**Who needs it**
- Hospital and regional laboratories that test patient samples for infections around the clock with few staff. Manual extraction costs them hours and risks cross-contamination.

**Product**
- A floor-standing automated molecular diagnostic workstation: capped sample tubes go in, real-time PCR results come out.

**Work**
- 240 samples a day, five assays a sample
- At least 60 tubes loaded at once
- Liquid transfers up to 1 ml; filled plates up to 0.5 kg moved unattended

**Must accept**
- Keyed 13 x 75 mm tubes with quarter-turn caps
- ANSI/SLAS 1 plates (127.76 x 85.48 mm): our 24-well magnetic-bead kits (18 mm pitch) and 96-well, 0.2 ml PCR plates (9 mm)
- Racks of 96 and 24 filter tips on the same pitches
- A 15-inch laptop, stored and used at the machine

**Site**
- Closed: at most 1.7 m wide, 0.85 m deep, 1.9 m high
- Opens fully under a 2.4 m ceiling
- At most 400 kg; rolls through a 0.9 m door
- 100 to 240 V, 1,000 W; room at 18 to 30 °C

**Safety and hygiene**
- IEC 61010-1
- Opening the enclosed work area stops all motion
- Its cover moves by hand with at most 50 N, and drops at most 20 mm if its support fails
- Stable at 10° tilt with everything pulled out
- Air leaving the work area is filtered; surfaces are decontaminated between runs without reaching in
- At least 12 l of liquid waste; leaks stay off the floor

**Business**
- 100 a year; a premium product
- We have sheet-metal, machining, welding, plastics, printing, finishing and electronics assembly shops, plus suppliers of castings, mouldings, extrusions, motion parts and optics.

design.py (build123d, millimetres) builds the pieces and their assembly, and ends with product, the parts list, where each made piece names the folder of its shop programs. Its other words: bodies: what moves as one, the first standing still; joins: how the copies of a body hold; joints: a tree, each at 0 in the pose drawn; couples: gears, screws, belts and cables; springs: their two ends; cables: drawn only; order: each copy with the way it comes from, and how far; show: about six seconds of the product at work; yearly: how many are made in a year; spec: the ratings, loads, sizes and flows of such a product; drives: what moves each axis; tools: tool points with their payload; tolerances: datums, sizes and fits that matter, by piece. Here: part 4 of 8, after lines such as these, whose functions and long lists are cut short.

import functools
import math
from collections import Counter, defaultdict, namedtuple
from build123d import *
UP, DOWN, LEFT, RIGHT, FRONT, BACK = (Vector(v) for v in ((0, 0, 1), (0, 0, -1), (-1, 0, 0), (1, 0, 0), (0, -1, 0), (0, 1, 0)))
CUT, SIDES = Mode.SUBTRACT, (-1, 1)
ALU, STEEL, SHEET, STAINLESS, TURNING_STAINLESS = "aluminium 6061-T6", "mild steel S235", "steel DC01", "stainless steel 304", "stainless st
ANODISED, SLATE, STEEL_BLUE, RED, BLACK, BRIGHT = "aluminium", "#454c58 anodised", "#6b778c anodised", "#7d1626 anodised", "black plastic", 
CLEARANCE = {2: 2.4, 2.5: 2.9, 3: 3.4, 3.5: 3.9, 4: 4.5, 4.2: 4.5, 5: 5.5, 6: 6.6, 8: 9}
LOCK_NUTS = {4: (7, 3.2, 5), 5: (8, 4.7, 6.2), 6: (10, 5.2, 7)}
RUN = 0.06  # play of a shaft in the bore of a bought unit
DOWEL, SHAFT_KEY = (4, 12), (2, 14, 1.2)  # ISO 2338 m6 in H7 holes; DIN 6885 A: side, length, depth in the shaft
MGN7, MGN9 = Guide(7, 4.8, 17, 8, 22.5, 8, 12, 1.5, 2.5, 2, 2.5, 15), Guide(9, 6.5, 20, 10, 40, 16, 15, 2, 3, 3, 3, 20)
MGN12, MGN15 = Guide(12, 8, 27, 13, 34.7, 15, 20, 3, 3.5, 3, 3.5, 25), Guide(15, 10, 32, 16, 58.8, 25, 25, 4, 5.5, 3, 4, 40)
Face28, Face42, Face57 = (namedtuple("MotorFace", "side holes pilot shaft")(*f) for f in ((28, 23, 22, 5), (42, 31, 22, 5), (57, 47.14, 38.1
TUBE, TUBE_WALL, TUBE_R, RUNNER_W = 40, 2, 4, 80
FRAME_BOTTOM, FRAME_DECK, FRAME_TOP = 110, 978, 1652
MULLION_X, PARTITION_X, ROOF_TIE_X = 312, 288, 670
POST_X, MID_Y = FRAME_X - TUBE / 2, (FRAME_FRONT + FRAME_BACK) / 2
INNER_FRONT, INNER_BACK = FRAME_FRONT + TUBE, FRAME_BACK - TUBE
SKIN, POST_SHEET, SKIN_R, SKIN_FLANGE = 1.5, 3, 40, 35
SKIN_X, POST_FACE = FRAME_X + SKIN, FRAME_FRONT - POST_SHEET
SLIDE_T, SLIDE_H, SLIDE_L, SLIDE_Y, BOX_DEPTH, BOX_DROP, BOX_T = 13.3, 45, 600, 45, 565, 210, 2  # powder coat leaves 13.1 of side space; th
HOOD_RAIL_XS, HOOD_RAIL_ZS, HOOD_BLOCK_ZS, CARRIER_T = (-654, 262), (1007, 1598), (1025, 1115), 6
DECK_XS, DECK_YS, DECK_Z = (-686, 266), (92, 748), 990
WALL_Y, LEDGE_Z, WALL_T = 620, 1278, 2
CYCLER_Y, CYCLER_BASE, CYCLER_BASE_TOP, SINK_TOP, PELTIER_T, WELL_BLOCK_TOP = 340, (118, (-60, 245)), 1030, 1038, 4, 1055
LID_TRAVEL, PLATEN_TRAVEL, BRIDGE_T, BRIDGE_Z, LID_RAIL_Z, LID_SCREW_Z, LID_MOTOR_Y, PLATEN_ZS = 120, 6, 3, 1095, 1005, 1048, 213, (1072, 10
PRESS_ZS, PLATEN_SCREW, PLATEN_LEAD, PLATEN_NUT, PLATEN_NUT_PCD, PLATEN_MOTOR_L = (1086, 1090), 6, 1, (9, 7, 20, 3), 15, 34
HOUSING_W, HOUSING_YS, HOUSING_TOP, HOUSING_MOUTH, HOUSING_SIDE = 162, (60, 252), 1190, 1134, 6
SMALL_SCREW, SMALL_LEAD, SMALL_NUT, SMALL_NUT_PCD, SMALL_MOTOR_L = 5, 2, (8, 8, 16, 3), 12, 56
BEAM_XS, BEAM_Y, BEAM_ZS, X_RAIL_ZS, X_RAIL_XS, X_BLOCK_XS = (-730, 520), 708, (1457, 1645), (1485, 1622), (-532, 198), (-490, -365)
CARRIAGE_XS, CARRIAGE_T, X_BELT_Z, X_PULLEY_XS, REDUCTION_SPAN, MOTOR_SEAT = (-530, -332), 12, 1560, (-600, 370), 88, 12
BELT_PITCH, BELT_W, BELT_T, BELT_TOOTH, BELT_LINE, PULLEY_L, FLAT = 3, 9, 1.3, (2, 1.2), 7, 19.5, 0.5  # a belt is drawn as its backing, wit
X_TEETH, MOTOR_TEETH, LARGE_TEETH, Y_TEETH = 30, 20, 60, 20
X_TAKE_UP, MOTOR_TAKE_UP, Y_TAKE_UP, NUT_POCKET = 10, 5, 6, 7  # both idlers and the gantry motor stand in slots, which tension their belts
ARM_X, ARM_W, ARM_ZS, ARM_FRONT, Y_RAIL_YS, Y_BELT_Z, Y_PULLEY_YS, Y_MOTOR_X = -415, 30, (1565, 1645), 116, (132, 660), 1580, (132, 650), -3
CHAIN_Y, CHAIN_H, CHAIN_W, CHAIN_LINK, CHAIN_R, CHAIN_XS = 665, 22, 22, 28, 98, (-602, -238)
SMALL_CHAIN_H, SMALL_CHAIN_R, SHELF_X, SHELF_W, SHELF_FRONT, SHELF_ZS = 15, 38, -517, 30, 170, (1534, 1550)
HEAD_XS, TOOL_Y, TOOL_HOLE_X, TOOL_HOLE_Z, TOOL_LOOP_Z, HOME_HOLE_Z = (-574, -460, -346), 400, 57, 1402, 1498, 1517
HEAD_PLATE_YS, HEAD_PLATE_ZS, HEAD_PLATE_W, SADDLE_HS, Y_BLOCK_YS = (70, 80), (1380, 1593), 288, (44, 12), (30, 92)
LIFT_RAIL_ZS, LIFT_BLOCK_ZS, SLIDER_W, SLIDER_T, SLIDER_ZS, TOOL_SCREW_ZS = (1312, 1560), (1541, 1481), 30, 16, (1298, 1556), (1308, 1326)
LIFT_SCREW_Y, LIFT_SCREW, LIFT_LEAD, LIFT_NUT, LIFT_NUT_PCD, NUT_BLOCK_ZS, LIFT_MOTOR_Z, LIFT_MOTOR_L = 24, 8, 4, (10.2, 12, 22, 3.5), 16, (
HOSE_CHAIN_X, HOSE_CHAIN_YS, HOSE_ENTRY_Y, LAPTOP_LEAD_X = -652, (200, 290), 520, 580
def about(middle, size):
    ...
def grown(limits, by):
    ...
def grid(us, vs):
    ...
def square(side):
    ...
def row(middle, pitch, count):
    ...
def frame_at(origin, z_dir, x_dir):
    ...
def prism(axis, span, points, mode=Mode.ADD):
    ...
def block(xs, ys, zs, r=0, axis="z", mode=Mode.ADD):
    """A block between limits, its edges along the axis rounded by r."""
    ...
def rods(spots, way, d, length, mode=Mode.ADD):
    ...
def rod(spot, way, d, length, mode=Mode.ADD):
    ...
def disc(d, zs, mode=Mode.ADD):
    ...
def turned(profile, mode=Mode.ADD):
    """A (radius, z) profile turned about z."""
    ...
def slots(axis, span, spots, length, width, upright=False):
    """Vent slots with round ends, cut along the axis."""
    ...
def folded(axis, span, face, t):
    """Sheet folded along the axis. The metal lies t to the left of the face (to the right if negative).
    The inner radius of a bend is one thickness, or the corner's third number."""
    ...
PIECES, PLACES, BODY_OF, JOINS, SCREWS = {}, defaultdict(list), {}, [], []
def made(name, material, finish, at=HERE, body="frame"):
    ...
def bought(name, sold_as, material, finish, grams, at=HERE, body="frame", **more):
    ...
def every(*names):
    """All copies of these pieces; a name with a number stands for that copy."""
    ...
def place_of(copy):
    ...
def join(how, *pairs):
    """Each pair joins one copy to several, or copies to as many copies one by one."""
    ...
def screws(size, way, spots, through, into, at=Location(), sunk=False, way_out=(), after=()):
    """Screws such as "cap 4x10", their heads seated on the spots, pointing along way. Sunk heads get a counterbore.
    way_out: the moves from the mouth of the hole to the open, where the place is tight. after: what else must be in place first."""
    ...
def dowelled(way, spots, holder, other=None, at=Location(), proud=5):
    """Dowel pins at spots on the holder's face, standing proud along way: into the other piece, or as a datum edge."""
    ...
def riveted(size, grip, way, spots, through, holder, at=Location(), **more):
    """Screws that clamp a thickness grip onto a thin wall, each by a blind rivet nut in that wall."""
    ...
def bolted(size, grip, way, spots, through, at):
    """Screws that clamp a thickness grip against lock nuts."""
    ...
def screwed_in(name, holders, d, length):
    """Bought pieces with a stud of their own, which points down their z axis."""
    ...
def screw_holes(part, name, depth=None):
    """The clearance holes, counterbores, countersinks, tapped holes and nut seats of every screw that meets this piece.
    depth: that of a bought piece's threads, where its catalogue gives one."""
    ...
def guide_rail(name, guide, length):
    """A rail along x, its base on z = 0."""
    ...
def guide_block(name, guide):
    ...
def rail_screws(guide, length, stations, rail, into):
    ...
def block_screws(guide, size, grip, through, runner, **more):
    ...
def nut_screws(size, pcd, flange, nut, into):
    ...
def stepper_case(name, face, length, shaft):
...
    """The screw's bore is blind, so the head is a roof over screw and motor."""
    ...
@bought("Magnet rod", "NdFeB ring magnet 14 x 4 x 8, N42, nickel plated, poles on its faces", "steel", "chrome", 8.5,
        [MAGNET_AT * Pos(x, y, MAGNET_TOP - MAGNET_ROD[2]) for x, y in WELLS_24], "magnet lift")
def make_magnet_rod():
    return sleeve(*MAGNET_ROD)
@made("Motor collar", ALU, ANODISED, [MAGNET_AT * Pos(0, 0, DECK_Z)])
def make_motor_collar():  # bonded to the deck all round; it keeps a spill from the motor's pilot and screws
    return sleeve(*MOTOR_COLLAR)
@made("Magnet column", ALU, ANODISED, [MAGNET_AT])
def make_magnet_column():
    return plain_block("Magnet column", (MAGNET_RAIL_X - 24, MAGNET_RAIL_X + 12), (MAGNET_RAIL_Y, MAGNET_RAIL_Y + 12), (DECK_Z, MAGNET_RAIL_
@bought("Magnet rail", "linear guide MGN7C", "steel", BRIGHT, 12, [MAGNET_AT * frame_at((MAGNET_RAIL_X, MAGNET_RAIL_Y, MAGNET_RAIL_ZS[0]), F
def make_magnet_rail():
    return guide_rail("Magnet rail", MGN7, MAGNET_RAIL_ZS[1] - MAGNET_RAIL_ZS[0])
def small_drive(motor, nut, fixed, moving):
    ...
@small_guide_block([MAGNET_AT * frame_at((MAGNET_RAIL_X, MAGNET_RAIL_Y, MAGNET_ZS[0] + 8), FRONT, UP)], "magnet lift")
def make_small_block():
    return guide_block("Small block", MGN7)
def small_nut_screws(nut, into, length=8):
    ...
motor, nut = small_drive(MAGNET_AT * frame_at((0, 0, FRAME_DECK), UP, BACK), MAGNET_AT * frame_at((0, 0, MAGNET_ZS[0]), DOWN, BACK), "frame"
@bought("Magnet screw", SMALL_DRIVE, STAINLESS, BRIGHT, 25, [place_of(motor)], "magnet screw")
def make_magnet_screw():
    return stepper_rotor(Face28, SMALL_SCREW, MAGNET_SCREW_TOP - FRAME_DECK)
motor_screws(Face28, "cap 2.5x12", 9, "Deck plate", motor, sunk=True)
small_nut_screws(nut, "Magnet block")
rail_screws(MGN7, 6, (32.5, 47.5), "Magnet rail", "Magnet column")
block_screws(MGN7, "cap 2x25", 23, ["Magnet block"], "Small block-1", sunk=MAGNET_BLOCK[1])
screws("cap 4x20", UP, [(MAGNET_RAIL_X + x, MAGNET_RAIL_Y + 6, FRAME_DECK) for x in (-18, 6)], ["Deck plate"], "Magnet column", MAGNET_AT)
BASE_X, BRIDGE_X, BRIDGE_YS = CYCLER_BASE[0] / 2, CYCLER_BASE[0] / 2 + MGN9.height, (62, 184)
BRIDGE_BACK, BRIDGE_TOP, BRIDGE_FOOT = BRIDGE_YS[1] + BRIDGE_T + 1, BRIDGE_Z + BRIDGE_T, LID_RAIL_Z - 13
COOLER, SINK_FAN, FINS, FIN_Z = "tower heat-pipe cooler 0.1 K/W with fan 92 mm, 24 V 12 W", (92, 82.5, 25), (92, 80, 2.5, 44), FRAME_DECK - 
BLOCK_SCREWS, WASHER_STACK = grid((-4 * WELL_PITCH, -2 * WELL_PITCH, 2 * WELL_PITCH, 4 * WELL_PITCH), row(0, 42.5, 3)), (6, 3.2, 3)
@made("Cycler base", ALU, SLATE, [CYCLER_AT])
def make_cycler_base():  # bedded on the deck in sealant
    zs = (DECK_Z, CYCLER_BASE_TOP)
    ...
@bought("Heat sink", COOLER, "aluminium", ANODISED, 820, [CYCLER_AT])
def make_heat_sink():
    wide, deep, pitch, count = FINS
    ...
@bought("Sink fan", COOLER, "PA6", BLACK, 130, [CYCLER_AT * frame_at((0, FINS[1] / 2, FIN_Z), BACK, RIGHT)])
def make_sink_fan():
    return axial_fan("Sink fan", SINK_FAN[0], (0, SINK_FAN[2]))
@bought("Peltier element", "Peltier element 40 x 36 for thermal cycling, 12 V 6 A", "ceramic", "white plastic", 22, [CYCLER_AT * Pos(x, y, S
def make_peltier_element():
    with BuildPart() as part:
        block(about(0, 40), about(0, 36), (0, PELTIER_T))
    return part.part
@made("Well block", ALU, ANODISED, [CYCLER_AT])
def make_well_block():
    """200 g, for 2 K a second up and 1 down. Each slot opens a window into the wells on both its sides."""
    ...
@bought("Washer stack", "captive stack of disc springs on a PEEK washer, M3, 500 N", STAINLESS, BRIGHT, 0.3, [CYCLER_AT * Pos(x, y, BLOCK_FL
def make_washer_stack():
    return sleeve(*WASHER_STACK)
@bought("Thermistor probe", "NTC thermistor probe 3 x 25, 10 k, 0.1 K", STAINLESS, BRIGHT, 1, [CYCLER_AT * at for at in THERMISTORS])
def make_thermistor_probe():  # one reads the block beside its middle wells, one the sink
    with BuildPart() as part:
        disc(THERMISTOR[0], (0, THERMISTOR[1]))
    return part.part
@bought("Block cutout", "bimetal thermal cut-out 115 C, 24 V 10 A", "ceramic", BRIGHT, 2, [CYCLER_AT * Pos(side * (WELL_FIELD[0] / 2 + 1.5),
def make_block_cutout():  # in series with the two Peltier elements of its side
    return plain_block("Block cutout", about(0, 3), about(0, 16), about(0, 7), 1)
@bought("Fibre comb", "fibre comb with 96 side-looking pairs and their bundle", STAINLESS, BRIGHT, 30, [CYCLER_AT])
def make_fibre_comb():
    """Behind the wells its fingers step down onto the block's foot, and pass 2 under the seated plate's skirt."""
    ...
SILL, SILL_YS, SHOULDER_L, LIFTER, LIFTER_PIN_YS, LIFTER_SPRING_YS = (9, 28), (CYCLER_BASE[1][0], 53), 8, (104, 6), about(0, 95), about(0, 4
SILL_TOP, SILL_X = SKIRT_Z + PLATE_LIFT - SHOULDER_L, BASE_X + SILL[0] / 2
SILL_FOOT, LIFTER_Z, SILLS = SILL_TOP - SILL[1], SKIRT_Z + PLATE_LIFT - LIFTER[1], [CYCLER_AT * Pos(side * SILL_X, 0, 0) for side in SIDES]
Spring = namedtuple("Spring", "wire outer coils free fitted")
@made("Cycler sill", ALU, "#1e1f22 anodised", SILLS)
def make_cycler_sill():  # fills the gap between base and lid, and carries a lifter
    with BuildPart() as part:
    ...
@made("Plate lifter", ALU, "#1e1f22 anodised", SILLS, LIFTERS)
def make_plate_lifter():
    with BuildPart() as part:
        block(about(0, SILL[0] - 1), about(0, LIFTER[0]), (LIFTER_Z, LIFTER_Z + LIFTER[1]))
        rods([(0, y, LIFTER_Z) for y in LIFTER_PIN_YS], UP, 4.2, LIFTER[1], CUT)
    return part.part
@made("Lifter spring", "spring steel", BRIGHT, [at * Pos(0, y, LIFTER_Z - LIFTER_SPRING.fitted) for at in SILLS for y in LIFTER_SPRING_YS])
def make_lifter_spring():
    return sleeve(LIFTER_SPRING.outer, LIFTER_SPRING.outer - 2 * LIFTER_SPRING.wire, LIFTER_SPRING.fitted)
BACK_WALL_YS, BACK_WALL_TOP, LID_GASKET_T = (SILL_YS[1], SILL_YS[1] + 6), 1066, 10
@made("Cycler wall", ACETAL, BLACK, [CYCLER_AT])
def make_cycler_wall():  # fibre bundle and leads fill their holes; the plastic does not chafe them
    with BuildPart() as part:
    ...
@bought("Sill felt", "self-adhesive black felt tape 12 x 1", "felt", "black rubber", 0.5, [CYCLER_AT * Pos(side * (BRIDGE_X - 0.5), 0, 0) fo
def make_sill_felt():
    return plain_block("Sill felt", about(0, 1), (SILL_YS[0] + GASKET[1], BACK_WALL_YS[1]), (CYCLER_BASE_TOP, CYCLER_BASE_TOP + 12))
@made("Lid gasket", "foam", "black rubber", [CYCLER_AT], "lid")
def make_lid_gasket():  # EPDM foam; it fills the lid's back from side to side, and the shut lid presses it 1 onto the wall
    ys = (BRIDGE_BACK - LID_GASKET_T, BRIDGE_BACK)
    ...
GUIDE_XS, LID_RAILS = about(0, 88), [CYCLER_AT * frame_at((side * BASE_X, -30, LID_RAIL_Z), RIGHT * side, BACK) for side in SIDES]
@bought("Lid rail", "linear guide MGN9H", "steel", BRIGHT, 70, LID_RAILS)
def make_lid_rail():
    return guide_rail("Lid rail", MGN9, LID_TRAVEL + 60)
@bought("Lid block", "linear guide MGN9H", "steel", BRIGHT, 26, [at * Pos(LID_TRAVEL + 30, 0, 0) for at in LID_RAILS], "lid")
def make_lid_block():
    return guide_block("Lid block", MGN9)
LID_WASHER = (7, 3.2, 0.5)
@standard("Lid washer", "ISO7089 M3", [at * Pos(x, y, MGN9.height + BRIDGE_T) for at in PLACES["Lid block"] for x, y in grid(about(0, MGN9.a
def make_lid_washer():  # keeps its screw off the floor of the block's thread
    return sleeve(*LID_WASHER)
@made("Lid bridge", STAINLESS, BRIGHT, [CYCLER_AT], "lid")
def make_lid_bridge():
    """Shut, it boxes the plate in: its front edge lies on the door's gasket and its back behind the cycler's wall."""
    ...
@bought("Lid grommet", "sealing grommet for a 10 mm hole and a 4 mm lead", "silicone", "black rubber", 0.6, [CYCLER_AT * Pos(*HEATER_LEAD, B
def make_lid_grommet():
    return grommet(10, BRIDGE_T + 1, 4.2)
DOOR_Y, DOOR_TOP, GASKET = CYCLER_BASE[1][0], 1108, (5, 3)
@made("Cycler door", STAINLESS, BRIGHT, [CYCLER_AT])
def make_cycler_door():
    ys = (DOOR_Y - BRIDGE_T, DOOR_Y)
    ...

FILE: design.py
@bought("Door gasket", "self-adhesive silicone foam tape 5 x 3", "foam", "black rubber", 3, [CYCLER_AT])
def make_door_gasket():  # the shut lid squeezes it by a third
    (wide, thick), side, top = GASKET, BRIDGE_X + BRIDGE_T / 2, BRIDGE_Z + BRIDGE_T / 2
    with BuildPart() as part:
        for by, mode in ((wide / 2, Mode.ADD), (-wide / 2, CUT)):
            block(about(0, 2 * (side + by)), (DOOR_Y, DOOR_Y + thick), (BRIDGE_FOOT, top + by), mode=mode)
    return part.part


@made("Lid motor plate", ALU, ANODISED, [CYCLER_AT])
def make_lid_motor_plate():
    with BuildPart() as part:
        block(about(0, 48), (LID_MOTOR_Y - 8, LID_MOTOR_Y), (CYCLER_BASE_TOP, LID_SCREW_Z + 18))
        rod((0, LID_MOTOR_Y, LID_SCREW_Z), FRONT, Face28.pilot + 0.1, 8, CUT)
        screw_holes(part, "Lid motor plate")
    return part.part


LID_AT = CYCLER_AT * Pos(0, LID_TRAVEL, 0)


# The press comes down 1.5 until the platen lies on the plate's lid, 1.5 to seat the plate, and 3 against four springs: 300 N, against 185 N of vapour in the wells
PLATEN_SPRINGS, SPRING_POCKET, HANGER_XS = grid(about(0, 62), about(0, 22)), (8.5, 8), about(0, 38)
PLATEN_SPRING = Spring(1.2, 8, 3.5, 13, PRESS_ZS[0] - PLATEN_ZS[1] + SPRING_POCKET[1])


@made("Platen", ALU, ANODISED, [LID_AT], "platen")
def make_platen():
    with BuildPart() as part:
        block(about(0, 116), about(0, 82), PLATEN_ZS, 4)
        rod((0, 0, PLATEN_ZS[1]), DOWN, PLATEN_NUT[0] + 3, SPRING_POCKET[1], CUT)
        rods([(x, y, PLATEN_ZS[1]) for x, y in PLATEN_SPRINGS], DOWN, *SPRING_POCKET, CUT)
        screw_holes(part, "Platen")
    return part.part


@made("Platen spring", "spring steel", BRIGHT, [LID_AT * Pos(x, y, PLATEN_ZS[1] - SPRING_POCKET[1]) for x, y in PLATEN_SPRINGS], "platen")
def make_platen_spring():
    return sleeve(PLATEN_SPRING.outer, PLATEN_SPRING.outer - 2 * PLATEN_SPRING.wire, PLATEN_SPRING.fitted)


@made("Press plate", ALU, ANODISED, [LID_AT], "press")
def make_press_plate():  # only the springs and two screws lead heat to it
    with BuildPart() as part:
        block(about(0, 102), about(0, 32), PRESS_ZS, 4)
        disc(PLATEN_NUT[0] + 0.2, PRESS_ZS, CUT)
        rods([(x, 0, PRESS_ZS[1]) for x in HANGER_XS], DOWN, 4.2, PRESS_ZS[1] - PRESS_ZS[0], CUT)
        screw_holes(part, "Press plate")
    return part.part


@bought("Shoulder screw", "shoulder screw 4 x 8, M3", STAINLESS, BRIGHT, 2, [LID_AT * Pos(x, 0, PLATEN_ZS[1]) for x in HANGER_XS] + [at * Pos(0, y, SILL_TOP) for at in SILLS for y in LIFTER_PIN_YS],
        ["platen"] * 2 + ["frame"] * 4)
def make_shoulder_screw():
    head = SHOULDER_L
    with BuildPart() as part:
        turned([(0, -5), (1.2, -5), (1.5, -4.7), (1.5, 0), (2, 0), (2, head), (3.5, head), (3.5, head + 3), (0, head + 3)])
        with BuildSketch(Plane.XY.offset(head + 3)):
            RegularPolygon(1.2, 6)
        extrude(amount=-1.5, mode=CUT)
    return part.part


@bought("Platen heater", "silicone heater 100 x 20, 24 V 40 W, with thermistor and thermal cut-out", "silicone", "#b5532a plastic", 8, [LID_AT], "platen")
def make_platen_heater():
    with BuildPart() as part:
        block(about(0, 100), (18, 38), (PLATEN_ZS[1], PLATEN_ZS[1] + 1.5), 2)
        block(about(HEATER_LEAD[0], 12), (26, 38), (PLATEN_ZS[1], PLATEN_ZS[1] + 6), 1)
    return part.part


BALL_GUIDE, GUIDE_PINS = "ball guide set 6 mm: pin and flanged bush", [LID_AT * Pos(x, 0, 0) for x in GUIDE_XS]


@bought("Guide bush", BALL_GUIDE, "steel", BRIGHT, 18, GUIDE_PINS, "lid")
def make_guide_bush():
    with BuildPart() as part:
        block(about(0, 13), about(0, 28), (BRIDGE_TOP, BRIDGE_TOP + 5), 6)
        disc(12, (BRIDGE_TOP, BRIDGE_TOP + 19))
        disc(6 + RUN, (BRIDGE_TOP, BRIDGE_TOP + 19), CUT)
        screw_holes(part, "Guide bush")
    return part.part


@bought("Guide pin", BALL_GUIDE, "steel", "chrome", 8, GUIDE_PINS, "press")
def make_guide_pin():
    with BuildPart() as part:
        disc(6, (PRESS_ZS[1], PRESS_ZS[1] + 32))
        screw_holes(part, "Guide pin")
    return part.part


motor, nut = small_drive(CYCLER_AT * frame_at((0, LID_MOTOR_Y, LID_SCREW_Z), FRONT, UP), CYCLER_AT * frame_at((0, BRIDGE_BACK + BRIDGE_T, LID_SCREW_Z), BACK, UP), "frame", "lid")


@bought("Lid screw", SMALL_DRIVE, STAINLESS, BRIGHT, 40, [place_of(motor)], "lid screw")
def make_lid_screw():
    return stepper_rotor(Face28, SMALL_SCREW, LID_MOTOR_Y - BRIDGE_BACK + LID_TRAVEL + SMALL_NUT[1] - BRIDGE_T + 1)


motor_screws(Face28, "cap 2.5x12", 8, "Lid motor plate", motor)
small_nut_screws(nut, "Lid bridge", 6)
PLATEN_DRIVE, PLATEN_MOTOR_AT = "lead screw stepper 42 mm, Tr6 x 1 with bronze nut, 1.3 A, 0.28 N m", LID_AT * frame_at((0, 0, BRIDGE_TOP), DOWN, BACK)


@bought("Platen motor", PLATEN_DRIVE, "steel", "black paint", 220, [PLATEN_MOTOR_AT], "lid")
def make_platen_motor():
    return stepper_case("Platen motor", Face42, PLATEN_MOTOR_L, PLATEN_SCREW)


@bought("Platen screw", PLATEN_DRIVE, STAINLESS, BRIGHT, 40, [PLATEN_MOTOR_AT], "press screw")
def make_platen_screw():
    return stepper_rotor(Face42, PLATEN_SCREW, BRIDGE_TOP - PRESS_ZS[1] + PLATEN_NUT[1] + PLATEN_TRAVEL - 1)


@bought("Platen nut", PLATEN_DRIVE, "bronze", "brass", 10, [LID_AT * Pos(0, 0, PRESS_ZS[1])], "press")
def make_platen_nut():
    return lead_nut("Platen nut", PLATEN_SCREW, *PLATEN_NUT)


motor_screws(Face42, "button 3x8", BRIDGE_T, "Lid bridge", "Platen motor")
nut_screws("cap 2x6", PLATEN_NUT_PCD, PLATEN_NUT[3], "Platen nut-1", "Press plate")
screwed_in("Shoulder screw", every("Platen") * len(HANGER_XS) + [sill for sill in every("Cycler sill") for _ in LIFTER_PIN_YS], 3, 5)


@made("Housing side", ALU, ANODISED, [CYCLER_AT * Pos(side * (HOUSING_W - HOUSING_SIDE) / 2, 0, 0) for side in SIDES])
def make_housing_side():
    return plain_block("Housing side", about(0, HOUSING_SIDE), (HOUSING_YS[0] + SKIN, HOUSING_YS[1]), (DECK_Z, HOUSING_TOP))


@made("Housing top", SHEET, "#5d616c paint", [CYCLER_AT])
def make_housing_top():
    top = HOUSING_TOP + SKIN
    with BuildPart() as part:
        folded("x", about(0, HOUSING_W - 2 * HOUSING_SIDE - 1), [(HOUSING_YS[0], top - 20), (HOUSING_YS[0], top), (HOUSING_YS[0] + 20, top)], -SKIN)
        block(about(0, HOUSING_W + 2), (HOUSING_YS[0], HOUSING_YS[0] + SKIN), (DECK_Z + 1, top - 5), 1, "y")
        block(about(0, HOUSING_W - 2 * HOUSING_SIDE - 1), about(HOUSING_YS[0], 10), (FRAME_DECK, HOUSING_MOUTH), 3, "y", CUT)
        block(about(0, HOUSING_W + 2), (HOUSING_YS[0] + 5, HOUSING_YS[1]), (HOUSING_TOP, top), 1)
        screw_holes(part, "Housing top")
    return part.part


@made("Lid front", SHEET, "#5d616c paint", [CYCLER_AT], "lid")
def make_lid_front():  # rides before the press motor, and shuts the housing's mouth over the parked lid
    foot = BRIDGE_TOP + SKIN
    with BuildPart() as part:
        folded("x", about(0, HOUSING_W - 2 * HOUSING_SIDE - 4), [(BRIDGE_YS[0] + 22, foot), (BRIDGE_YS[0] + 3, foot), (BRIDGE_YS[0] + 3, HOUSING_MOUTH - 1.5)], SKIN)
        screw_holes(part, "Lid front")
    return part.part


OPTICS_Z, OPTICS_W, OPTICS_EAR_YS, OPTICS_EAR_Z = HOUSING_MOUTH + 2, 130, grown(HOUSING_YS, -36), 1124


@bought("Optics unit", "five-channel LED fluorimeter with fibre bundle, USB, 24 V 15 W", "aluminium", "black paint", 1900, [CYCLER_AT])
def make_optics_unit():  # its ears hang outside the loops of the lid's leads
    case, wall, foot, top = OPTICS_W / 2, HOUSING_W / 2 - HOUSING_SIDE, OPTICS_EAR_Z - 8, OPTICS_Z + 16
    ear = [(case, OPTICS_Z), (wall - 4.5, OPTICS_Z), (wall - 4.5, foot), (wall, foot), (wall, top), (case, top)]
    with BuildPart() as part:
        block(about(0, OPTICS_W), grown(HOUSING_YS, -14), (OPTICS_Z, HOUSING_TOP), 4)
        for side, y in grid(SIDES, OPTICS_EAR_YS):
            prism("y", about(y, 16), [(side * x, z) for x, z in ear])
        screw_holes(part, "Optics unit")
    return part.part


screws("cap 5x25", UP, [(x, y, FRAME_DECK) for x, y in grid(about(0, 80), (60, 230))], ["Deck plate"], "Cycler base", CYCLER_AT)
screws("cap 3x12", DOWN, [(x, y, SINK_TOP - 3) for x, y in grid(about(0, 109), about(0, 50))], ["Heat sink"], "Cycler base", CYCLER_AT, sunk=True)
screws("button 4x30", DOWN, [(x, y, SINK_FAN[2]) for x, y in square(SINK_FAN[1])], ["Sink fan"], "Heat sink", place_of("Sink fan-1"))
for washer in every("Washer stack"):  # a row on both sides of each Peltier element clamps it evenly with 1 MPa, in thermal paste
    screws("button 3x16", DOWN, [(0, 0, WASHER_STACK[2])], [washer, "Well block"], "Heat sink", place_of(washer))
screws("button 4x10", BACK, [(x, DOOR_Y - BRIDGE_T, z) for x, z in grid(about(0, 104), (DECK_Z + 10, CYCLER_BASE_TOP - 8))], ["Cycler door"], "Cycler base", CYCLER_AT)
screws("cap 4x25", UP, [(x, LID_MOTOR_Y - 4, CYCLER_BASE_TOP - 18) for x in about(0, 38)], ["Cycler base"], "Lid motor plate", CYCLER_AT, sunk=24)
for k, side in enumerate(SIDES, 1):
    rail_screws(MGN9, 8, (10, 70, 110), f"Lid rail-{k}", "Cycler base")
    screws("cap 3x12", LEFT * side, [(side * (BASE_X + 5.5), y, SILL_FOOT + 6) for y in about(0, 68)], [f"Cycler sill-{k}"], "Cycler base", CYCLER_AT, sunk=True)
    screws("flat 3x12", FRONT, [(0, BACK_WALL_YS[1], SILL_FOOT + z) for z in (6, 15)], ["Cycler wall"], f"Cycler sill-{k}", SILLS[k - 1])
    for washer in every("Lid washer")[4 * k - 4:4 * k]:
        screws("button 3x6", DOWN, [(0, 0, LID_WASHER[2])], [washer, "Lid bridge"], f"Lid block-{k}", place_of(washer))
    screws("cap 3x8", DOWN, [(0, y, BRIDGE_TOP + 5) for y in about(0, 20)], [f"Guide bush-{k}"], "Lid bridge", GUIDE_PINS[k - 1])
    screws("flat 3x10", UP, [(0, 0, PRESS_ZS[0])], ["Press plate"], f"Guide pin-{k}", GUIDE_PINS[k - 1])
    x = side * (HOUSING_W - HOUSING_SIDE) / 2
    screws("cap 3x20", UP, [(x, y, FRAME_DECK) for y in grown(HOUSING_YS, -25)], ["Deck plate"], f"Housing side-{k}", CYCLER_AT)
    screws("button 3x8", DOWN, [(x, y, HOUSING_TOP + SKIN) for y in grown(HOUSING_YS, -25)], ["Housing top"], f"Housing side-{k}", CYCLER_AT)
    screws("button 3x8", BACK, [(x, HOUSING_YS[0], z) for z in (1025, 1140)], ["Housing top"], f"Housing side-{k}", CYCLER_AT)
    screws("button 3x10", LEFT * side, [(side * HOUSING_W / 2, y, OPTICS_EAR_Z) for y in OPTICS_EAR_YS], [f"Housing side-{k}"], "Optics unit", CYCLER_AT)
screws("button 3x6", DOWN, [(x, BRIDGE_YS[0] + 14, BRIDGE_TOP + SKIN) for x in about(0, 110)], ["Lid front"], "Lid bridge", CYCLER_AT)
screws("button 4x8", DOWN, [(x, y, HOUSING_TOP + SKIN) for x, y in grid(about(0, 100), grown(HOUSING_YS, -35))], ["Housing top"], "Optics unit", CYCLER_AT)
# All in heat-conducting silicone adhesive for 200 C
join("glue", ("Platen heater", "Platen"), ("Fibre comb", "Well block"), ("Block cutout", "Well block"), ("Thermistor probe-1", "Well block"), ("Thermistor probe-2", "Heat sink"))
join("press", ("Lid grommet", "Lid bridge"))
join("glue", ("Door gasket", "Cycler door"), ("Lid gasket", "Lid bridge"), ("Sill felt", "Cycler sill"))


# ---------------------------------------------------------------- gantry

PULLEYS = "timing pulley 3GT, {} teeth, bore {} with keyway"
CARRIAGE_BACK = BEAM_Y - MGN15.height
CARRIAGE_FRONT = CARRIAGE_BACK - CARRIAGE_T
X_MOTOR_X = X_PULLEY_XS[1] + REDUCTION_SPAN


def pulley_radius(teeth):
    return round(teeth * BELT_PITCH / (2 * math.pi) - 0.4, 1)


def toothed_wheel(teeth):
    r, low, high = pulley_radius(teeth), BELT_LINE - BELT_W / 2 - 1, BELT_LINE + BELT_W / 2 + 1
    return [(r + 2.5, low - 1), (r + 2.5, low), (r, low), (r, high), (r + 2.5, high), (r + 2.5, high + 1)]


def pulley(name, teeth, shaft):
    """Its nose stands on z = 0. The key on the +y side carries the torque; the set screw on the +x side only keeps it on its shaft."""
    wheel, hub = toothed_wheel(teeth), shaft / 2 + 5.5
    with BuildPart() as part:
        turned([(shaft / 2, 0), (shaft / 2 + 1.4, 0), (shaft / 2 + 1.4, wheel[0][1]), *wheel, (hub, wheel[-1][1]), (hub, PULLEY_L), (shaft / 2, PULLEY_L)])
        block(about(0, SHAFT_KEY[0]), (0, shaft / 2 + 1), (0, PULLEY_L), mode=CUT)
        screw_holes(part, name)
    return part.part


def key_shape(at, mode):
    """The key of a pulley at this place, or its seat in the 8 mm shaft."""
    side, length, depth = SHAFT_KEY
    with BuildSketch(Plane(at * frame_at((0, 4 - depth, PULLEY_L / 2), BACK, UP))) as slot:
        SlotOverall(length, side)
    extrude(slot.sketch, amount=side, mode=mode)


def idler_wheel(teeth):
    wheel = toothed_wheel(teeth)
    with BuildPart() as part:
        turned([(5 + RUN / 2, wheel[0][1]), *wheel, (5 + RUN / 2, wheel[-1][1])])
    return part.part


def idler_hub(name, foot):
    with BuildPart() as part:
        turned([(0, -foot), (6.5, -foot), (6.5, 0.1), (5, 0.1), (5, 13.9), (6.5, 13.9), (6.5, 15), (0, 15)])
        screw_holes(part, name)
    return part.part


def belt(span, teeth_a, teeth_b):
    """A closed belt on wheels at x = 0 and x = span, in the plane of their teeth."""
    with BuildPart() as part:
        for over, mode in ((BELT_T, Mode.ADD), (0, CUT)):
            a, b = pulley_radius(teeth_a) + over, pulley_radius(teeth_b) + over
            sine = (a - b) / span
            cosine = math.sqrt(1 - sine ** 2)
            with BuildSketch(Plane.XY.offset(BELT_LINE - BELT_W / 2)):
                with BuildLine():
                    ThreePointArc((a * sine, a * cosine), (-a, 0), (a * sine, -a * cosine))
                    Line((a * sine, -a * cosine), (span + b * sine, -b * cosine))
                    ThreePointArc((span + b * sine, -b * cosine), (span + b, 0), (span + b * sine, b * cosine))
                    Line((span + b * sine, b * cosine), (a * sine, a * cosine))
                make_face()
            extrude(amount=BELT_W, dir=UP, mode=mode)
    return part.part


def take_up(axis, span, spots, width, travel):
    slots(axis, span, spots, width + travel, width)


BEARING_SEAT = 15.99


@made("Beam", ALU, ANODISED)
def make_beam():
    (left, right), (low, high) = BEAM_XS, BEAM_ZS
    with BuildPart() as part:
        prism("y", (BEAM_Y, INNER_BACK), [(left, low), (right, low), (right, high), (left + 86, high), (left + 86, FRAME_TOP - TUBE - 2, 8), (left, FRAME_TOP - TUBE - 2)])
        block(about(X_MOTOR_X, 66), (BEAM_Y, BEAM_Y + MOTOR_SEAT), about(X_BELT_Z, 66), 7, "y", CUT)
        take_up("y", (BEAM_Y, INNER_BACK), [(X_MOTOR_X, X_BELT_Z)], Face57.pilot + 0.1, MOTOR_TAKE_UP)
        take_up("y", (BEAM_Y, INNER_BACK), [(X_MOTOR_X + x, X_BELT_Z + z) for x, z in square(Face57.holes)], CLEARANCE[5] + 0.1, MOTOR_TAKE_UP)
        take_up("y", (BEAM_Y, INNER_BACK), [(X_PULLEY_XS[0], X_BELT_Z)], CLEARANCE[6] + 0.1, X_TAKE_UP)
        rod((X_PULLEY_XS[1], BEAM_Y, X_BELT_Z), BACK, BEARING_SEAT, 20, CUT)  # N7, for two F688 bearings
        screw_holes(part, "Beam")
    return part.part


@bought("Gantry rail", "linear guide MGN15H", "steel", BRIGHT, 770, [frame_at((X_RAIL_XS[0], BEAM_Y, z), FRONT, RIGHT) for z in X_RAIL_ZS])
def make_gantry_rail():
    return guide_rail("Gantry rail", MGN15, X_RAIL_XS[1] - X_RAIL_XS[0])


@bought("Large block", "linear guide MGN15H", "steel", BRIGHT, 92,
        [frame_at((x, BEAM_Y, z), FRONT, RIGHT) for z, x in grid(X_RAIL_ZS, X_BLOCK_XS)] + [frame_at((ARM_X, TOOL_Y + y, ARM_ZS[0]), DOWN, BACK) for y in Y_BLOCK_YS],
        ["gantry"] * 4 + ["cross slide"] * 2)
def make_large_block():
    return guide_block("Large block", MGN15)


BUFFERS = ([(frame_at((x, BEAM_Y, X_RAIL_ZS[0]), FRONT, RIGHT), "frame", "Beam") for x in grown(X_RAIL_XS, 7)]
           + [(frame_at((ARM_X, y, ARM_ZS[0]), DOWN, RIGHT), "gantry", "Arm") for y in grown(Y_RAIL_YS, 7)]
           + [(frame_at((x, POST_FACE, z), FRONT, RIGHT), "frame", post) for z in grown(HOOD_RAIL_ZS, 6) for x, post in zip(HOOD_RAIL_XS, ("Left post", "Bay front"))]
           + [(CYCLER_AT * Pos(21, BRIDGE_BACK + BRIDGE_T + 7, CYCLER_BASE_TOP), "frame", "Cycler base")])


@bought("Buffer", "rubber end stop 12 x 12 with steel sleeve", "rubber", "black rubber", 3, [b[0] for b in BUFFERS], [b[1] for b in BUFFERS])
def make_buffer():
    with BuildPart() as part:
        disc(12, (0, 12))
        screw_holes(part, "Buffer")
    return part.part


X_MOTOR, X_MOTOR_AT = "closed-loop stepper 57 mm with encoder and RS-485 driver, 24 V 4 A, 1.2 N m", frame_at((X_MOTOR_X, BEAM_Y + MOTOR_SEAT, X_BELT_Z), BACK, RIGHT)
X_SHAFT_AT = frame_at((X_PULLEY_XS[1], BEAM_Y - 1, X_BELT_Z), FRONT, UP)
REAR_PULLEYS = [frame_at((x, INNER_BACK + 1, X_BELT_Z), BACK, way) for x, way in ((X_PULLEY_XS[1], UP), (X_MOTOR_X, RIGHT))]


def belt_motor(name):
    with BuildPart() as part:
        block(about(0, Face57.side), about(0, Face57.side), (-5, 0), 4)
        for sizes in ((Face57.side, 38), (38, Face57.side)):
            block(about(0, sizes[0]), about(0, sizes[1]), (-76, -5))
        disc(Face57.pilot, (0, 1.6))
        block((Face57.side / 2, Face57.side / 2 + 6), about(0, 30), (-74, -60))
        disc(Face57.side / 2 + RUN, (-20 - RUN, -8 + RUN), CUT)
        disc(Face57.shaft + RUN, (-8, 2), CUT)
        screw_holes(part, name)
    return part.part


MOTOR_NECK = INNER_BACK + 1 - BEAM_Y - MOTOR_SEAT  # from a belt motor's face to its pulley


def belt_rotor(at):
    with BuildPart() as part:
        add(stepper_rotor(Face57, Face57.shaft, MOTOR_NECK + PULLEY_L, flat=20))
        key_shape(at, CUT)
    return part.part


@bought("Gantry motor", X_MOTOR, "steel", "black paint", 1050, [X_MOTOR_AT])
def make_gantry_motor():
    return belt_motor("Gantry motor")


@bought("Gantry rotor", X_MOTOR, "steel", BRIGHT, 75, [X_MOTOR_AT], "gantry rotor")
def make_gantry_rotor():
    return belt_rotor(X_MOTOR_AT.inverse() * REAR_PULLEYS[1])


SHAFT_ZS, SHAFT_FLAT = (BEAM_Y - INNER_BACK - 2 - PULLEY_L, PULLEY_L), 8


@made("Countershaft", TURNING_STAINLESS, BRIGHT, [X_SHAFT_AT], "countershaft")
def make_countershaft():
    with BuildPart() as part:
        disc(8, SHAFT_ZS)
        chamfer(part.edges().filter_by(GeomType.CIRCLE), 0.3)
        for end in SHAFT_ZS:
            block((4 - FLAT, 5), about(0, 8), about(end, 2 * SHAFT_FLAT), mode=CUT)
        for at in (X_SHAFT_AT, REAR_PULLEYS[0]):
            key_shape(X_SHAFT_AT.inverse() * at, CUT)
    return part.part


BEARING, BEARINGS = "flanged ball bearing F688ZZ, 8 x 16 x 5", [X_SHAFT_AT, REAR_PULLEYS[0]]


@bought("Bearing outer ring", BEARING, "steel", BRIGHT, 3, BEARINGS)
def make_bearing_outer_ring():
    with BuildPart() as part:
        turned([(5.75, 0), (9, 0), (9, -1), (8, -1), (8, -5), (5.75, -5)])
    return part.part


@bought("Bearing inner ring", BEARING, "steel", BRIGHT, 2, BEARINGS, "countershaft")
def make_bearing_inner_ring():
    with BuildPart() as part:
        turned([(4, 0), (5.7, 0), (5.7, -5), (4, -5)])
    return part.part


@bought("Gantry pulley", PULLEYS.format(X_TEETH, 8), "aluminium", ANODISED, 25, [X_SHAFT_AT], "countershaft")
def make_gantry_pulley():
    return pulley("Gantry pulley", X_TEETH, 8)


@bought("Large pulley", PULLEYS.format(LARGE_TEETH, 8), "aluminium", ANODISED, 90, REAR_PULLEYS[:1], "countershaft")
def make_large_pulley():
    return pulley("Large pulley", LARGE_TEETH, 8)


@bought("Motor pulley", PULLEYS.format(MOTOR_TEETH, 8), "aluminium", ANODISED, 13, REAR_PULLEYS[1:], "gantry rotor")
def make_motor_pulley():
    return pulley("Motor pulley", MOTOR_TEETH, 8)


@bought("Reduction belt", "timing belt 3GT 9 x 300", "rubber", "black rubber", 8, [frame_at(REAR_PULLEYS[0].position, BACK, RIGHT)])
def make_reduction_belt():
    return belt(REDUCTION_SPAN, LARGE_TEETH, MOTOR_TEETH)


IDLER, X_IDLER_AT = "idler pulley 3GT, {} teeth, with ball bearings", frame_at((X_PULLEY_XS[0], BEAM_Y - 1, X_BELT_Z), FRONT, RIGHT)


@bought("Gantry idler", IDLER.format(X_TEETH), "aluminium", ANODISED, 22, [X_IDLER_AT], "gantry idler")
def make_gantry_idler():
    return idler_wheel(X_TEETH)


@bought("Gantry idler hub", IDLER.format(X_TEETH), "steel", BRIGHT, 8, [X_IDLER_AT])
def make_gantry_idler_hub():
    return idler_hub("Gantry idler hub", 1)


@bought("Gantry belt", "timing belt 3GT 9 x 2031", "rubber", "black rubber", 55, [X_IDLER_AT])
def make_gantry_belt():
    return belt(X_PULLEY_XS[1] - X_PULLEY_XS[0], X_TEETH, X_TEETH)


@made("Carriage", ALU, ANODISED, body="gantry")
def make_carriage():
    return plain_block("Carriage", CARRIAGE_XS, (CARRIAGE_FRONT, CARRIAGE_BACK), (X_RAIL_ZS[0] - 20, BEAM_ZS[1]), 4, "y")


@made("Arm", ALU, ANODISED, body="gantry")
def make_arm():
    xs = about(ARM_X, ARM_W)
    with BuildPart() as part:
        block(xs, (ARM_FRONT, CARRIAGE_FRONT), ARM_ZS)
        for y in row(350, 125, 3):
            block(xs, about(y, 105), (ARM_ZS[0] + 22, ARM_ZS[1] - 16), 12, "x", CUT)
        idler = [(Y_PULLEY_YS[0], Y_BELT_Z)]
        take_up("x", xs, idler, CLEARANCE[6] + 0.1, Y_TAKE_UP)
        take_up("x", (xs[0], xs[0] + NUT_POCKET), idler, LOCK_NUTS[6][0] + 0.4, Y_TAKE_UP + 4)  # keeps the nut from turning
        screw_holes(part, "Arm")
    return part.part


@bought("Arm rail", "linear guide MGN15H", "steel", BRIGHT, 555, [frame_at((ARM_X, Y_RAIL_YS[0], ARM_ZS[0]), DOWN, BACK)], "gantry")
def make_arm_rail():
    return guide_rail("Arm rail", MGN15, Y_RAIL_YS[1] - Y_RAIL_YS[0])


Y_BELT_X, SADDLE_TOP = ARM_X + ARM_W / 2 + 4, ARM_ZS[0] - MGN15.height
# The same motor as the gantry's: the slide's 10 kg are 19 times its rotor's inertia, and 60 N take half its torque
Y_MOTOR_AT, Y_PULLEY_AT = (frame_at((x, Y_PULLEY_YS[1], Y_BELT_Z), way, DOWN) for x, way in ((Y_MOTOR_X, LEFT), (Y_BELT_X, RIGHT)))

Y_IDLER_AT = frame_at((Y_BELT_X, Y_PULLEY_YS[0], Y_BELT_Z), RIGHT, BACK)


@made("Arm motor plate", ALU, ANODISED, body="gantry")
def make_arm_motor_plate():
    with BuildPart() as part:
        block((Y_MOTOR_X - 8, Y_MOTOR_X), (Y_PULLEY_YS[1] - 29, CARRIAGE_FRONT), about(Y_BELT_Z, 58))
        rod(Y_MOTOR_AT.position, LEFT, Face57.pilot + 0.1, 8, CUT)
        screw_holes(part, "Arm motor plate")
    return part.part


@bought("Arm motor", X_MOTOR, "steel", "black paint", 1050, [Y_MOTOR_AT], "gantry")
def make_arm_motor():
    return belt_motor("Arm motor")


@bought("Arm rotor", X_MOTOR, "steel", BRIGHT, 75, [Y_MOTOR_AT], "arm rotor")
def make_arm_rotor():
    return belt_rotor(Y_MOTOR_AT.inverse() * Y_PULLEY_AT)


@bought("Arm pulley", PULLEYS.format(Y_TEETH, 8), "aluminium", ANODISED, 13, [Y_PULLEY_AT], "arm rotor")
def make_arm_pulley():
    return pulley("Arm pulley", Y_TEETH, 8)


KEYED = every("Gantry pulley", "Large pulley", "Motor pulley", "Arm pulley")

@bought("Shaft key", "parallel key DIN 6885 A 2 x 2 x 14", "steel", BRIGHT, 0.4, [place_of(copy) for copy in KEYED], [BODY_OF[copy] for copy in KEYED])
def make_shaft_key():
    with BuildPart() as part:
        key_shape(Location(), Mode.ADD)
    return part.part


@bought("Arm idler", IDLER.format(Y_TEETH), "aluminium", ANODISED, 10, [Y_IDLER_AT], "arm idler")
def make_arm_idler():
    return idler_wheel(Y_TEETH)


@bought("Arm idler hub", IDLER.format(Y_TEETH), "steel", BRIGHT, 9, [Y_IDLER_AT], "gantry")
def make_arm_idler_hub():
    return idler_hub("Arm idler hub", Y_BELT_X - ARM_X - ARM_W / 2)


@bought("Arm belt", "timing belt 3GT 9 x 1095", "rubber", "black rubber", 30, [Y_IDLER_AT], "gantry")
def make_arm_belt():
    return belt(Y_PULLEY_YS[1] - Y_PULLEY_YS[0], Y_TEETH, Y_TEETH)


# A toothed plate meshes with ten teeth of each belt and squeezes its back onto the clamp: two screws stand between belt and heel.
# A clamp's origin is the middle of the belt's back, with x along the belt and y toward the screws.
CLAMP_L, CLAMP_SQUEEZE, CLAMP_SCREW_Y, CLAMP_HEEL, CLAMP_PLATE_T, SADDLE_W = 32, 0.1, 7.5, (11, 14), 5, 36
CLAMPS = [frame_at((CARRIAGE_XS[1] + CLAMP_L / 2, BEAM_Y - 1 - BELT_LINE, X_BELT_Z - pulley_radius(X_TEETH) - BELT_T), UP, LEFT),
          frame_at((Y_BELT_X + BELT_LINE, TOOL_Y + Y_BLOCK_YS[0], Y_BELT_Z - pulley_radius(Y_TEETH) - BELT_T), UP, FRONT)]


def belt_clamp(name, ys, drop):
    with BuildPart() as part:
        block(about(0, CLAMP_L), ys, (-drop, 0))
        block(about(0, CLAMP_L), (CLAMP_HEEL[0], ys[1]), (0, BELT_T - CLAMP_SQUEEZE))
        screw_holes(part, name)
    return part.part


@made("Gantry clamp", ALU, ANODISED, CLAMPS[:1], "gantry")
def make_gantry_clamp():
    return belt_clamp("Gantry clamp", (-6, 20), 24)


@made("Arm clamp", ALU, ANODISED, CLAMPS[1:], "cross slide")
def make_arm_clamp():
    return belt_clamp("Arm clamp", (ARM_X + SADDLE_W / 2 - Y_BELT_X - BELT_LINE, CLAMP_HEEL[1]), 38)


@bought("Clamp plate", "toothed clamp plate for timing belt 3GT 9", "aluminium", ANODISED, 8, [at * Pos(0, 0, BELT_T - CLAMP_SQUEEZE) for at in CLAMPS], ["gantry", "cross slide"])
def make_clamp_plate():
    (wide, high), ys = BELT_TOOTH, (-6, CLAMP_HEEL[1])
    with BuildPart() as part:
        block(about(0, CLAMP_L), ys, (0, CLAMP_PLATE_T))
        for x in row(0, BELT_PITCH, 10):
            block(about(x, wide), (ys[0], BELT_W / 2 + 0.5), (-high, high), 0.45 * wide, "y", CUT)
        screw_holes(part, "Clamp plate")
    return part.part


@made("Saddle", ALU, ANODISED, [Pos(ARM_X, TOOL_Y, SADDLE_TOP)], "cross slide")
def make_saddle():
    """Its tail reaches over the head plate to the second block."""
    with BuildPart() as part:
        for back, high in zip((HEAD_PLATE_YS[0], Y_BLOCK_YS[1] + 20), SADDLE_HS):
            block(about(0, SADDLE_W), (Y_BLOCK_YS[0] - 20, back), (-high, 0))
        screw_holes(part, "Saddle")
    return part.part


SHELF_FLOOR = SHELF_ZS[1] - 4
ARM_CHAIN_ZS = (SHELF_FLOOR + SMALL_CHAIN_H / 2, SHELF_FLOOR + SMALL_CHAIN_H / 2 + 2 * SMALL_CHAIN_R)
HEADS_AT = [Pos(x, TOOL_Y, 0) for x in HEAD_XS]
LIFTS = ["sample lift", "pipettor lift", "gripper lift"]


@made("Head plate", ALU, SLATE, [HEADS_AT[1]], "cross slide")
def make_head_plate():
    """Three tongues carry the lift rails' lower ends; the cross slide's chain runs through the window and ends on the ear."""
    (low, high), half, arm, shelf = HEAD_PLATE_ZS, HEAD_PLATE_W / 2, ARM_X - HEAD_XS[1], SHELF_X - HEAD_XS[1]
    floor, tip, top = SADDLE_TOP - SADDLE_HS[1] - 0.5, LIFT_RAIL_ZS[0] - 12, ARM_CHAIN_ZS[1] + 12
    with BuildPart() as part:
        notch = [(arm + 42, high), (arm + 42, floor, 3), (arm - 23, floor, 3), (arm - 23, high)]
        ear = [(shelf + 28, high, 7), (shelf + 28, top, 3), (shelf - 28, top, 3), (shelf - 28, high, 7)]
        tongues = [point for left, right in (about(x - HEAD_XS[1], SLIDER_W) for x in HEAD_XS) for point in ((left, low, 7), (left, tip, 3), (right, tip, 3), (right, low, 7))]
        prism("y", HEAD_PLATE_YS, [(-half, low, 3), *tongues, (half, low, 3), (half, high, 3), *notch, *ear, (-half, high, 3)])
        block(about(shelf, SHELF_W + 8), HEAD_PLATE_YS, (SHELF_ZS[0] - 4, SHELF_FLOOR + SMALL_CHAIN_H + 6), 7, "y", CUT)
        rod((shelf, HEAD_PLATE_YS[0], ARM_CHAIN_ZS[1]), BACK, 14, 10, CUT)
        rods([(side * TOOL_HOLE_X, HEAD_PLATE_YS[0], TOOL_HOLE_Z) for side in SIDES], BACK, 24, 10, CUT)  # for the tools' cables
        rods([(x - HEAD_XS[1] - 20, HEAD_PLATE_YS[0], HOME_HOLE_Z) for x in HEAD_XS], BACK, 12, 10, CUT)
        screw_holes(part, "Head plate")
    return part.part


CHAIN, SMALL_CHAIN = "energy chain 22 x 22, radius 98", "energy chain 15 x 22, radius 38"
CHAIN_BEND_AT = Pos(CHAIN_XS[1] + 6, CHAIN_Y, LEDGE_Z)


@bought("Chain run", CHAIN, "PA6", BLACK, 110, [Pos(CHAIN_XS[0], CHAIN_Y, LEDGE_Z)])
def make_chain_run():
    return chain_run("Chain run", CHAIN_XS[1] - CHAIN_XS[0], CHAIN_H)


@bought("Chain bend", CHAIN, "PA6", BLACK, 90, [CHAIN_BEND_AT], "gantry chain")
def make_chain_bend():
    return chain_bend(CHAIN_R, CHAIN_H)


@made("Chain shelf", ALU, ANODISED, body="gantry")
def make_chain_shelf():
    ys = (SHELF_FRONT, CARRIAGE_FRONT)
    with BuildPart() as part:
        block(about(SHELF_X, SHELF_W), ys, SHELF_ZS)
        block(about(SHELF_X, CHAIN_W + 3), ys, (SHELF_FLOOR, SHELF_ZS[1]), mode=CUT)
        screw_holes(part, "Chain shelf")
    return part.part


# The small chains: first the cross slide's, then the reagent drawer's, which lies on the drip tray beside its box
SMALL_RUN_L, SMALL_END_L = HOSE_CHAIN_YS[1] - HOSE_CHAIN_YS[0], 20
SMALL_RUNS = [frame_at((SHELF_X, 385 + SMALL_RUN_L, SHELF_FLOOR), UP, FRONT), frame_at((HOSE_CHAIN_X, HOSE_CHAIN_YS[0], HOSE_CHAIN_Z), UP, BACK)]
SMALL_BENDS = [frame_at((SHELF_X, 313, SHELF_FLOOR), UP, FRONT), frame_at((HOSE_CHAIN_X, HOSE_CHAIN_YS[1] + 295, HOSE_CHAIN_Z), UP, BACK)]
SMALL_ENDS = [frame_at((SHELF_X, TOOL_Y + HEAD_PLATE_YS[0], ARM_CHAIN_ZS[1]), UP, FRONT), frame_at((HOSE_CHAIN_X, HOSE_ENTRY_Y + 35, HOSE_ENTRY.position.Z), UP, BACK)]


@bought("Small chain run", SMALL_CHAIN, "PA6", BLACK, 20, SMALL_RUNS, ["gantry", "frame"])
def make_small_chain_run():
    return chain_run("Small chain run", SMALL_RUN_L, SMALL_CHAIN_H)


@bought("Small chain bend", SMALL_CHAIN, "PA6", BLACK, 25, SMALL_BENDS, ["arm chain", "drawer chain"])
def make_small_chain_bend():
    return chain_bend(SMALL_CHAIN_R, SMALL_CHAIN_H)


def small_chain_end(name, *flange):
    with BuildPart() as part:
        block((0, SMALL_END_L), about(0, CHAIN_W + 2), about(0, SMALL_CHAIN_H), 2, "x")
        block(*flange)
        block((0, SMALL_END_L), about(0, CHAIN_W - 5), about(0, SMALL_CHAIN_H - 6), mode=CUT)
        screw_holes(part, name)
    return part.part


@bought("Arm chain end", "flanged end link for energy chain 15 x 22", "PA6", BLACK, 6, SMALL_ENDS[:1], "cross slide")
def make_arm_chain_end():
    return small_chain_end("Arm chain end", (0, 3), about(0, 46), about(0, SMALL_CHAIN_H))


BOX_SIDE = HOSE_CHAIN_X - BAYS["wide"][0] - SLIDE_T  # from the drawer chain's middle


@bought("Drawer chain end", "side-mounted end link for energy chain 15 x 22", "PA6", BLACK, 6, SMALL_ENDS[1:], "lower drawer")
def make_drawer_chain_end():
    return small_chain_end("Drawer chain end", (0, SMALL_END_L), (BOX_SIDE, BOX_SIDE + 4), (0, 36))


CHAIN_TOP, CHAIN_END_X = LEDGE_Z + CHAIN_H / 2 + 2 * CHAIN_R, CARRIAGE_XS[0] + 20


@bought("Chain end", "end link for energy chain 22 x 22", "PA6", BLACK, 10, body="gantry")
def make_chain_end():
    xs = (CARRIAGE_XS[0], CHAIN_END_X)
    with BuildPart() as part:
        block(xs, (CHAIN_Y - 15, CARRIAGE_FRONT), about(CHAIN_TOP, 30), 3, "x")
        block(xs, (CARRIAGE_FRONT - 3, CARRIAGE_FRONT), (CHAIN_TOP, CHAIN_TOP + 42))
        block(xs, about(CHAIN_Y, CHAIN_W + 2), about(CHAIN_TOP, CHAIN_H + 2), mode=CUT)
        screw_holes(part, "Chain end")
    return part.part


for x, post in ((-POST_X, "Rear post-1"), (PARTITION_X, "Rear post-2")):
    riveted("cap 6x25", INNER_BACK - BEAM_Y - 7, BACK, [(x, BEAM_Y + 7, z) for z in (BEAM_ZS[0] + 25, FRAME_TOP - TUBE - 20)], ["Beam"], post, sunk=True)
screws("button 4x10", FRONT, [(x, INNER_BACK + SKIN, BEAM_ZS[0] + 10) for x in (-640, -200, 230)], ["Rear liner"], "Beam")
for k in (1, 2):
    rail_screws(MGN15, 12, (5, 85, 205, 285, 365, 445, 525, 605, 725), f"Gantry rail-{k}", "Beam")
for k in (1, 2, 3, 4):
    block_screws(MGN15, "cap 3x12", CARRIAGE_T - 3.5, ["Carriage"], f"Large block-{k}", sunk=True, way_out=[(DOWN if k < 3 else UP) * 60])
for k, (at, _, holder) in enumerate(BUFFERS, 1):
    screws("cap 3x10" if holder in ("Left post", "Bay front") else "cap 3x14", DOWN, [(0, 0, 7)], [f"Buffer-{k}"], holder, at, sunk=True)
bolted("cap 5x20", 5 + INNER_BACK - BEAM_Y - MOTOR_SEAT, UP, [(x, y, -5) for x, y in square(Face57.holes)], ["Gantry motor", "Beam"], X_MOTOR_AT)
for copy in KEYED:
    screws("set 3x6", LEFT, [(10 - FLAT, 0, PULLEY_L - 3)], [], copy, place_of(copy))
bolted("button 6x45", 16 + INNER_BACK - BEAM_Y, DOWN, [(0, 0, 15)], ["Gantry idler hub", "Beam"], X_IDLER_AT)
bolted("button 6x50", 15 + Y_BELT_X - ARM_X + ARM_W / 2 - NUT_POCKET, DOWN, [(0, 0, 15)], ["Arm idler hub", "Arm"], Y_IDLER_AT)
screws("cap 6x20", FRONT, [(ARM_X, CARRIAGE_BACK - 6.5, z) for z in row(sum(ARM_ZS) / 2, 26, 3)], ["Carriage"], "Arm", sunk=True)
dowelled(BACK, [(ARM_X, CARRIAGE_FRONT, z) for z in about(sum(ARM_ZS) / 2, 26)], "Arm", "Carriage")
screws("cap 4x16", FRONT, [(Y_MOTOR_X - 4, CARRIAGE_BACK - 4.5, z) for z in about(Y_BELT_Z, 30)], ["Carriage"], "Arm motor plate", sunk=True)
screws("cap 5x12", UP, [(x, y, -5) for x, y in square(Face57.holes)], ["Arm motor"], "Arm motor plate", Y_MOTOR_AT)
rail_screws(MGN15, 12, (24, 104, 184, 264, 424, 504), "Arm rail", "Arm")
for k, (size, clamped) in enumerate((("cap 3x25", 21.5), ("cap 3x12", 8.5)), 5):
    block_screws(MGN15, size, clamped, ["Saddle"], f"Large block-{k}", sunk=SADDLE_HS[0] - clamped)
# The lower gantry rail and the arm's rail are pushed against two datum pins each; the upper rail is set by the carriage
dowelled(FRONT, [(x, BEAM_Y, X_RAIL_ZS[0] - (MGN15.rail_w + DOWEL[0]) / 2) for x in grown(X_RAIL_XS, -100)], "Beam", proud=3)
dowelled(DOWN, [(ARM_X - (MGN15.rail_w + DOWEL[0]) / 2, y, ARM_ZS[0]) for y in grown(Y_RAIL_YS, -44)], "Arm", proud=3)
screws("cap 4x40", RIGHT, [(-CLAMP_L / 2, 14, z) for z in (-6, -18)], ["Gantry clamp"], "Carriage", CLAMPS[0])
screws("cap 4x25", FRONT, [(x, CLAMP_HEEL[1] - 5, -30) for x in about(0, 12)], ["Arm clamp"], "Saddle", CLAMPS[1], sunk=True)
for plate, clamp in zip(every("Clamp plate"), ("Gantry clamp", "Arm clamp")):
    screws("cap 3x12", DOWN, [(x, CLAMP_SCREW_Y, CLAMP_PLATE_T) for x in about(0, 18)], [plate], clamp, place_of(plate))
screws("cap 5x20", FRONT, [(x, HEAD_PLATE_YS[1], z) for x, z in grid(about(0, 22), (-19, -35))], ["Head plate"], "Saddle", place_of("Saddle-1"))
dowelled(BACK, [(0, HEAD_PLATE_YS[0], z) for z in (-18, -39)], "Saddle", "Head plate", place_of("Saddle-1"))
screws("cap 5x20", FRONT, [(x, CARRIAGE_BACK - 5.5, SHELF_ZS[0] + 7) for x in about(SHELF_X, 13)], ["Carriage"], "Chain shelf", sunk=True)
CHAIN_SCREWS = [(x, 0, 3) for x in (7, 21)]
riveted("flat 4x12", 3, DOWN, CHAIN_SCREWS, ["Chain run"], "Pump wall", place_of("Chain run-1"))
screws("flat 4x12", DOWN, CHAIN_SCREWS, ["Small chain run-1"], "Chain shelf", SMALL_RUNS[0])
riveted("flat 4x12", 3, DOWN, CHAIN_SCREWS, ["Small chain run-2"], "Drip tray", SMALL_RUNS[1])
screws("button 4x10", LEFT, [(3, y, 0) for y in about(0, 35)], ["Arm chain end"], "Head plate", SMALL_ENDS[0])
riveted("button 4x12", 4, FRONT, [(SMALL_END_L / 2, BOX_SIDE + 4, z) for z in (15, 29)], ["Drawer chain end"], "Wide box-1", SMALL_ENDS[1])
screws("button 4x10", BACK, [(CHAIN_END_X - 10, CARRIAGE_FRONT - 3, CHAIN_TOP + z) for z in (23, 35)], ["Chain end"], "Carriage")
join("press", ("Bearing outer ring", "Beam"))

# ---------------------------------------------------------------- the three lifts

LIFT_DRIVE = "lead screw stepper 42 mm with encoder and power-off brake, Tr8 x 4, 1.5 A, 0.3 N m"
SLIDER_BACK = HEAD_PLATE_YS[0] - MGN12.height
SLIDER_FRONT = SLIDER_BACK - SLIDER_T
LIFT_MOTORS = [at * frame_at((0, LIFT_SCREW_Y, LIFT_MOTOR_Z), DOWN, BACK) for at in HEADS_AT]


@bought("Lift rail", "linear guide MGN12C", "steel", BRIGHT, 160, [at * frame_at((0, HEAD_PLATE_YS[0], LIFT_RAIL_ZS[0]), FRONT, UP) for at in HEADS_AT], "cross slide")
def make_lift_rail():
    return guide_rail("Lift rail", MGN12, LIFT_RAIL_ZS[1] - LIFT_RAIL_ZS[0])


@bought("Lift block", "linear guide MGN12C", "steel", BRIGHT, 34, [at * frame_at((0, HEAD_PLATE_YS[0], z), FRONT, UP) for z in LIFT_BLOCK_ZS for at in HEADS_AT], LIFTS * 2)
def make_lift_block():
    return guide_block("Lift block", MGN12)


@made("Slider", ALU, ANODISED, HEADS_AT, LIFTS)
def make_slider():  # on its two blocks it lets the nozzles swing 0.2 under 100 N
    return plain_block("Slider", about(0, SLIDER_W), (SLIDER_FRONT, SLIDER_BACK), SLIDER_ZS)


NUT_BLOCK_L = 29


@made("Nut block", ALU, ANODISED, HEADS_AT, LIFTS)
def make_nut_block():
    with BuildPart() as part:
        block(about(0, SLIDER_W), (SLIDER_FRONT - NUT_BLOCK_L, SLIDER_FRONT), NUT_BLOCK_ZS)
        rod((0, LIFT_SCREW_Y, NUT_BLOCK_ZS[0]), UP, LIFT_NUT[0] + 0.2, NUT_BLOCK_ZS[1] - NUT_BLOCK_ZS[0], CUT)
        screw_holes(part, "Nut block")
    return part.part


@made("Lift motor plate", ALU, ANODISED, HEADS_AT, "cross slide")
def make_lift_motor_plate():
    with BuildPart() as part:
        block(about(0, Face42.side), (LIFT_SCREW_Y - Face42.side / 2, HEAD_PLATE_YS[0]), (LIFT_MOTOR_Z - 8, LIFT_MOTOR_Z))
        rod((0, LIFT_SCREW_Y, LIFT_MOTOR_Z), DOWN, Face42.pilot + 0.1, 8, CUT)
        screw_holes(part, "Lift motor plate")
    return part.part


@made("Lift foot", ALU, STEEL_BLUE, HEADS_AT, "cross slide")
def make_lift_foot():  # the lower block's end stop
    return plain_block("Lift foot", about(0, SLIDER_W), (SLIDER_BACK + 1, HEAD_PLATE_YS[0]), (LIFT_RAIL_ZS[0] - 11, LIFT_RAIL_ZS[0] - 1))


GUARD_XS, GUARD_ZS = (22, 31), (HEAD_PLATE_ZS[0] + 1, HEAD_PLATE_ZS[0] + 9)
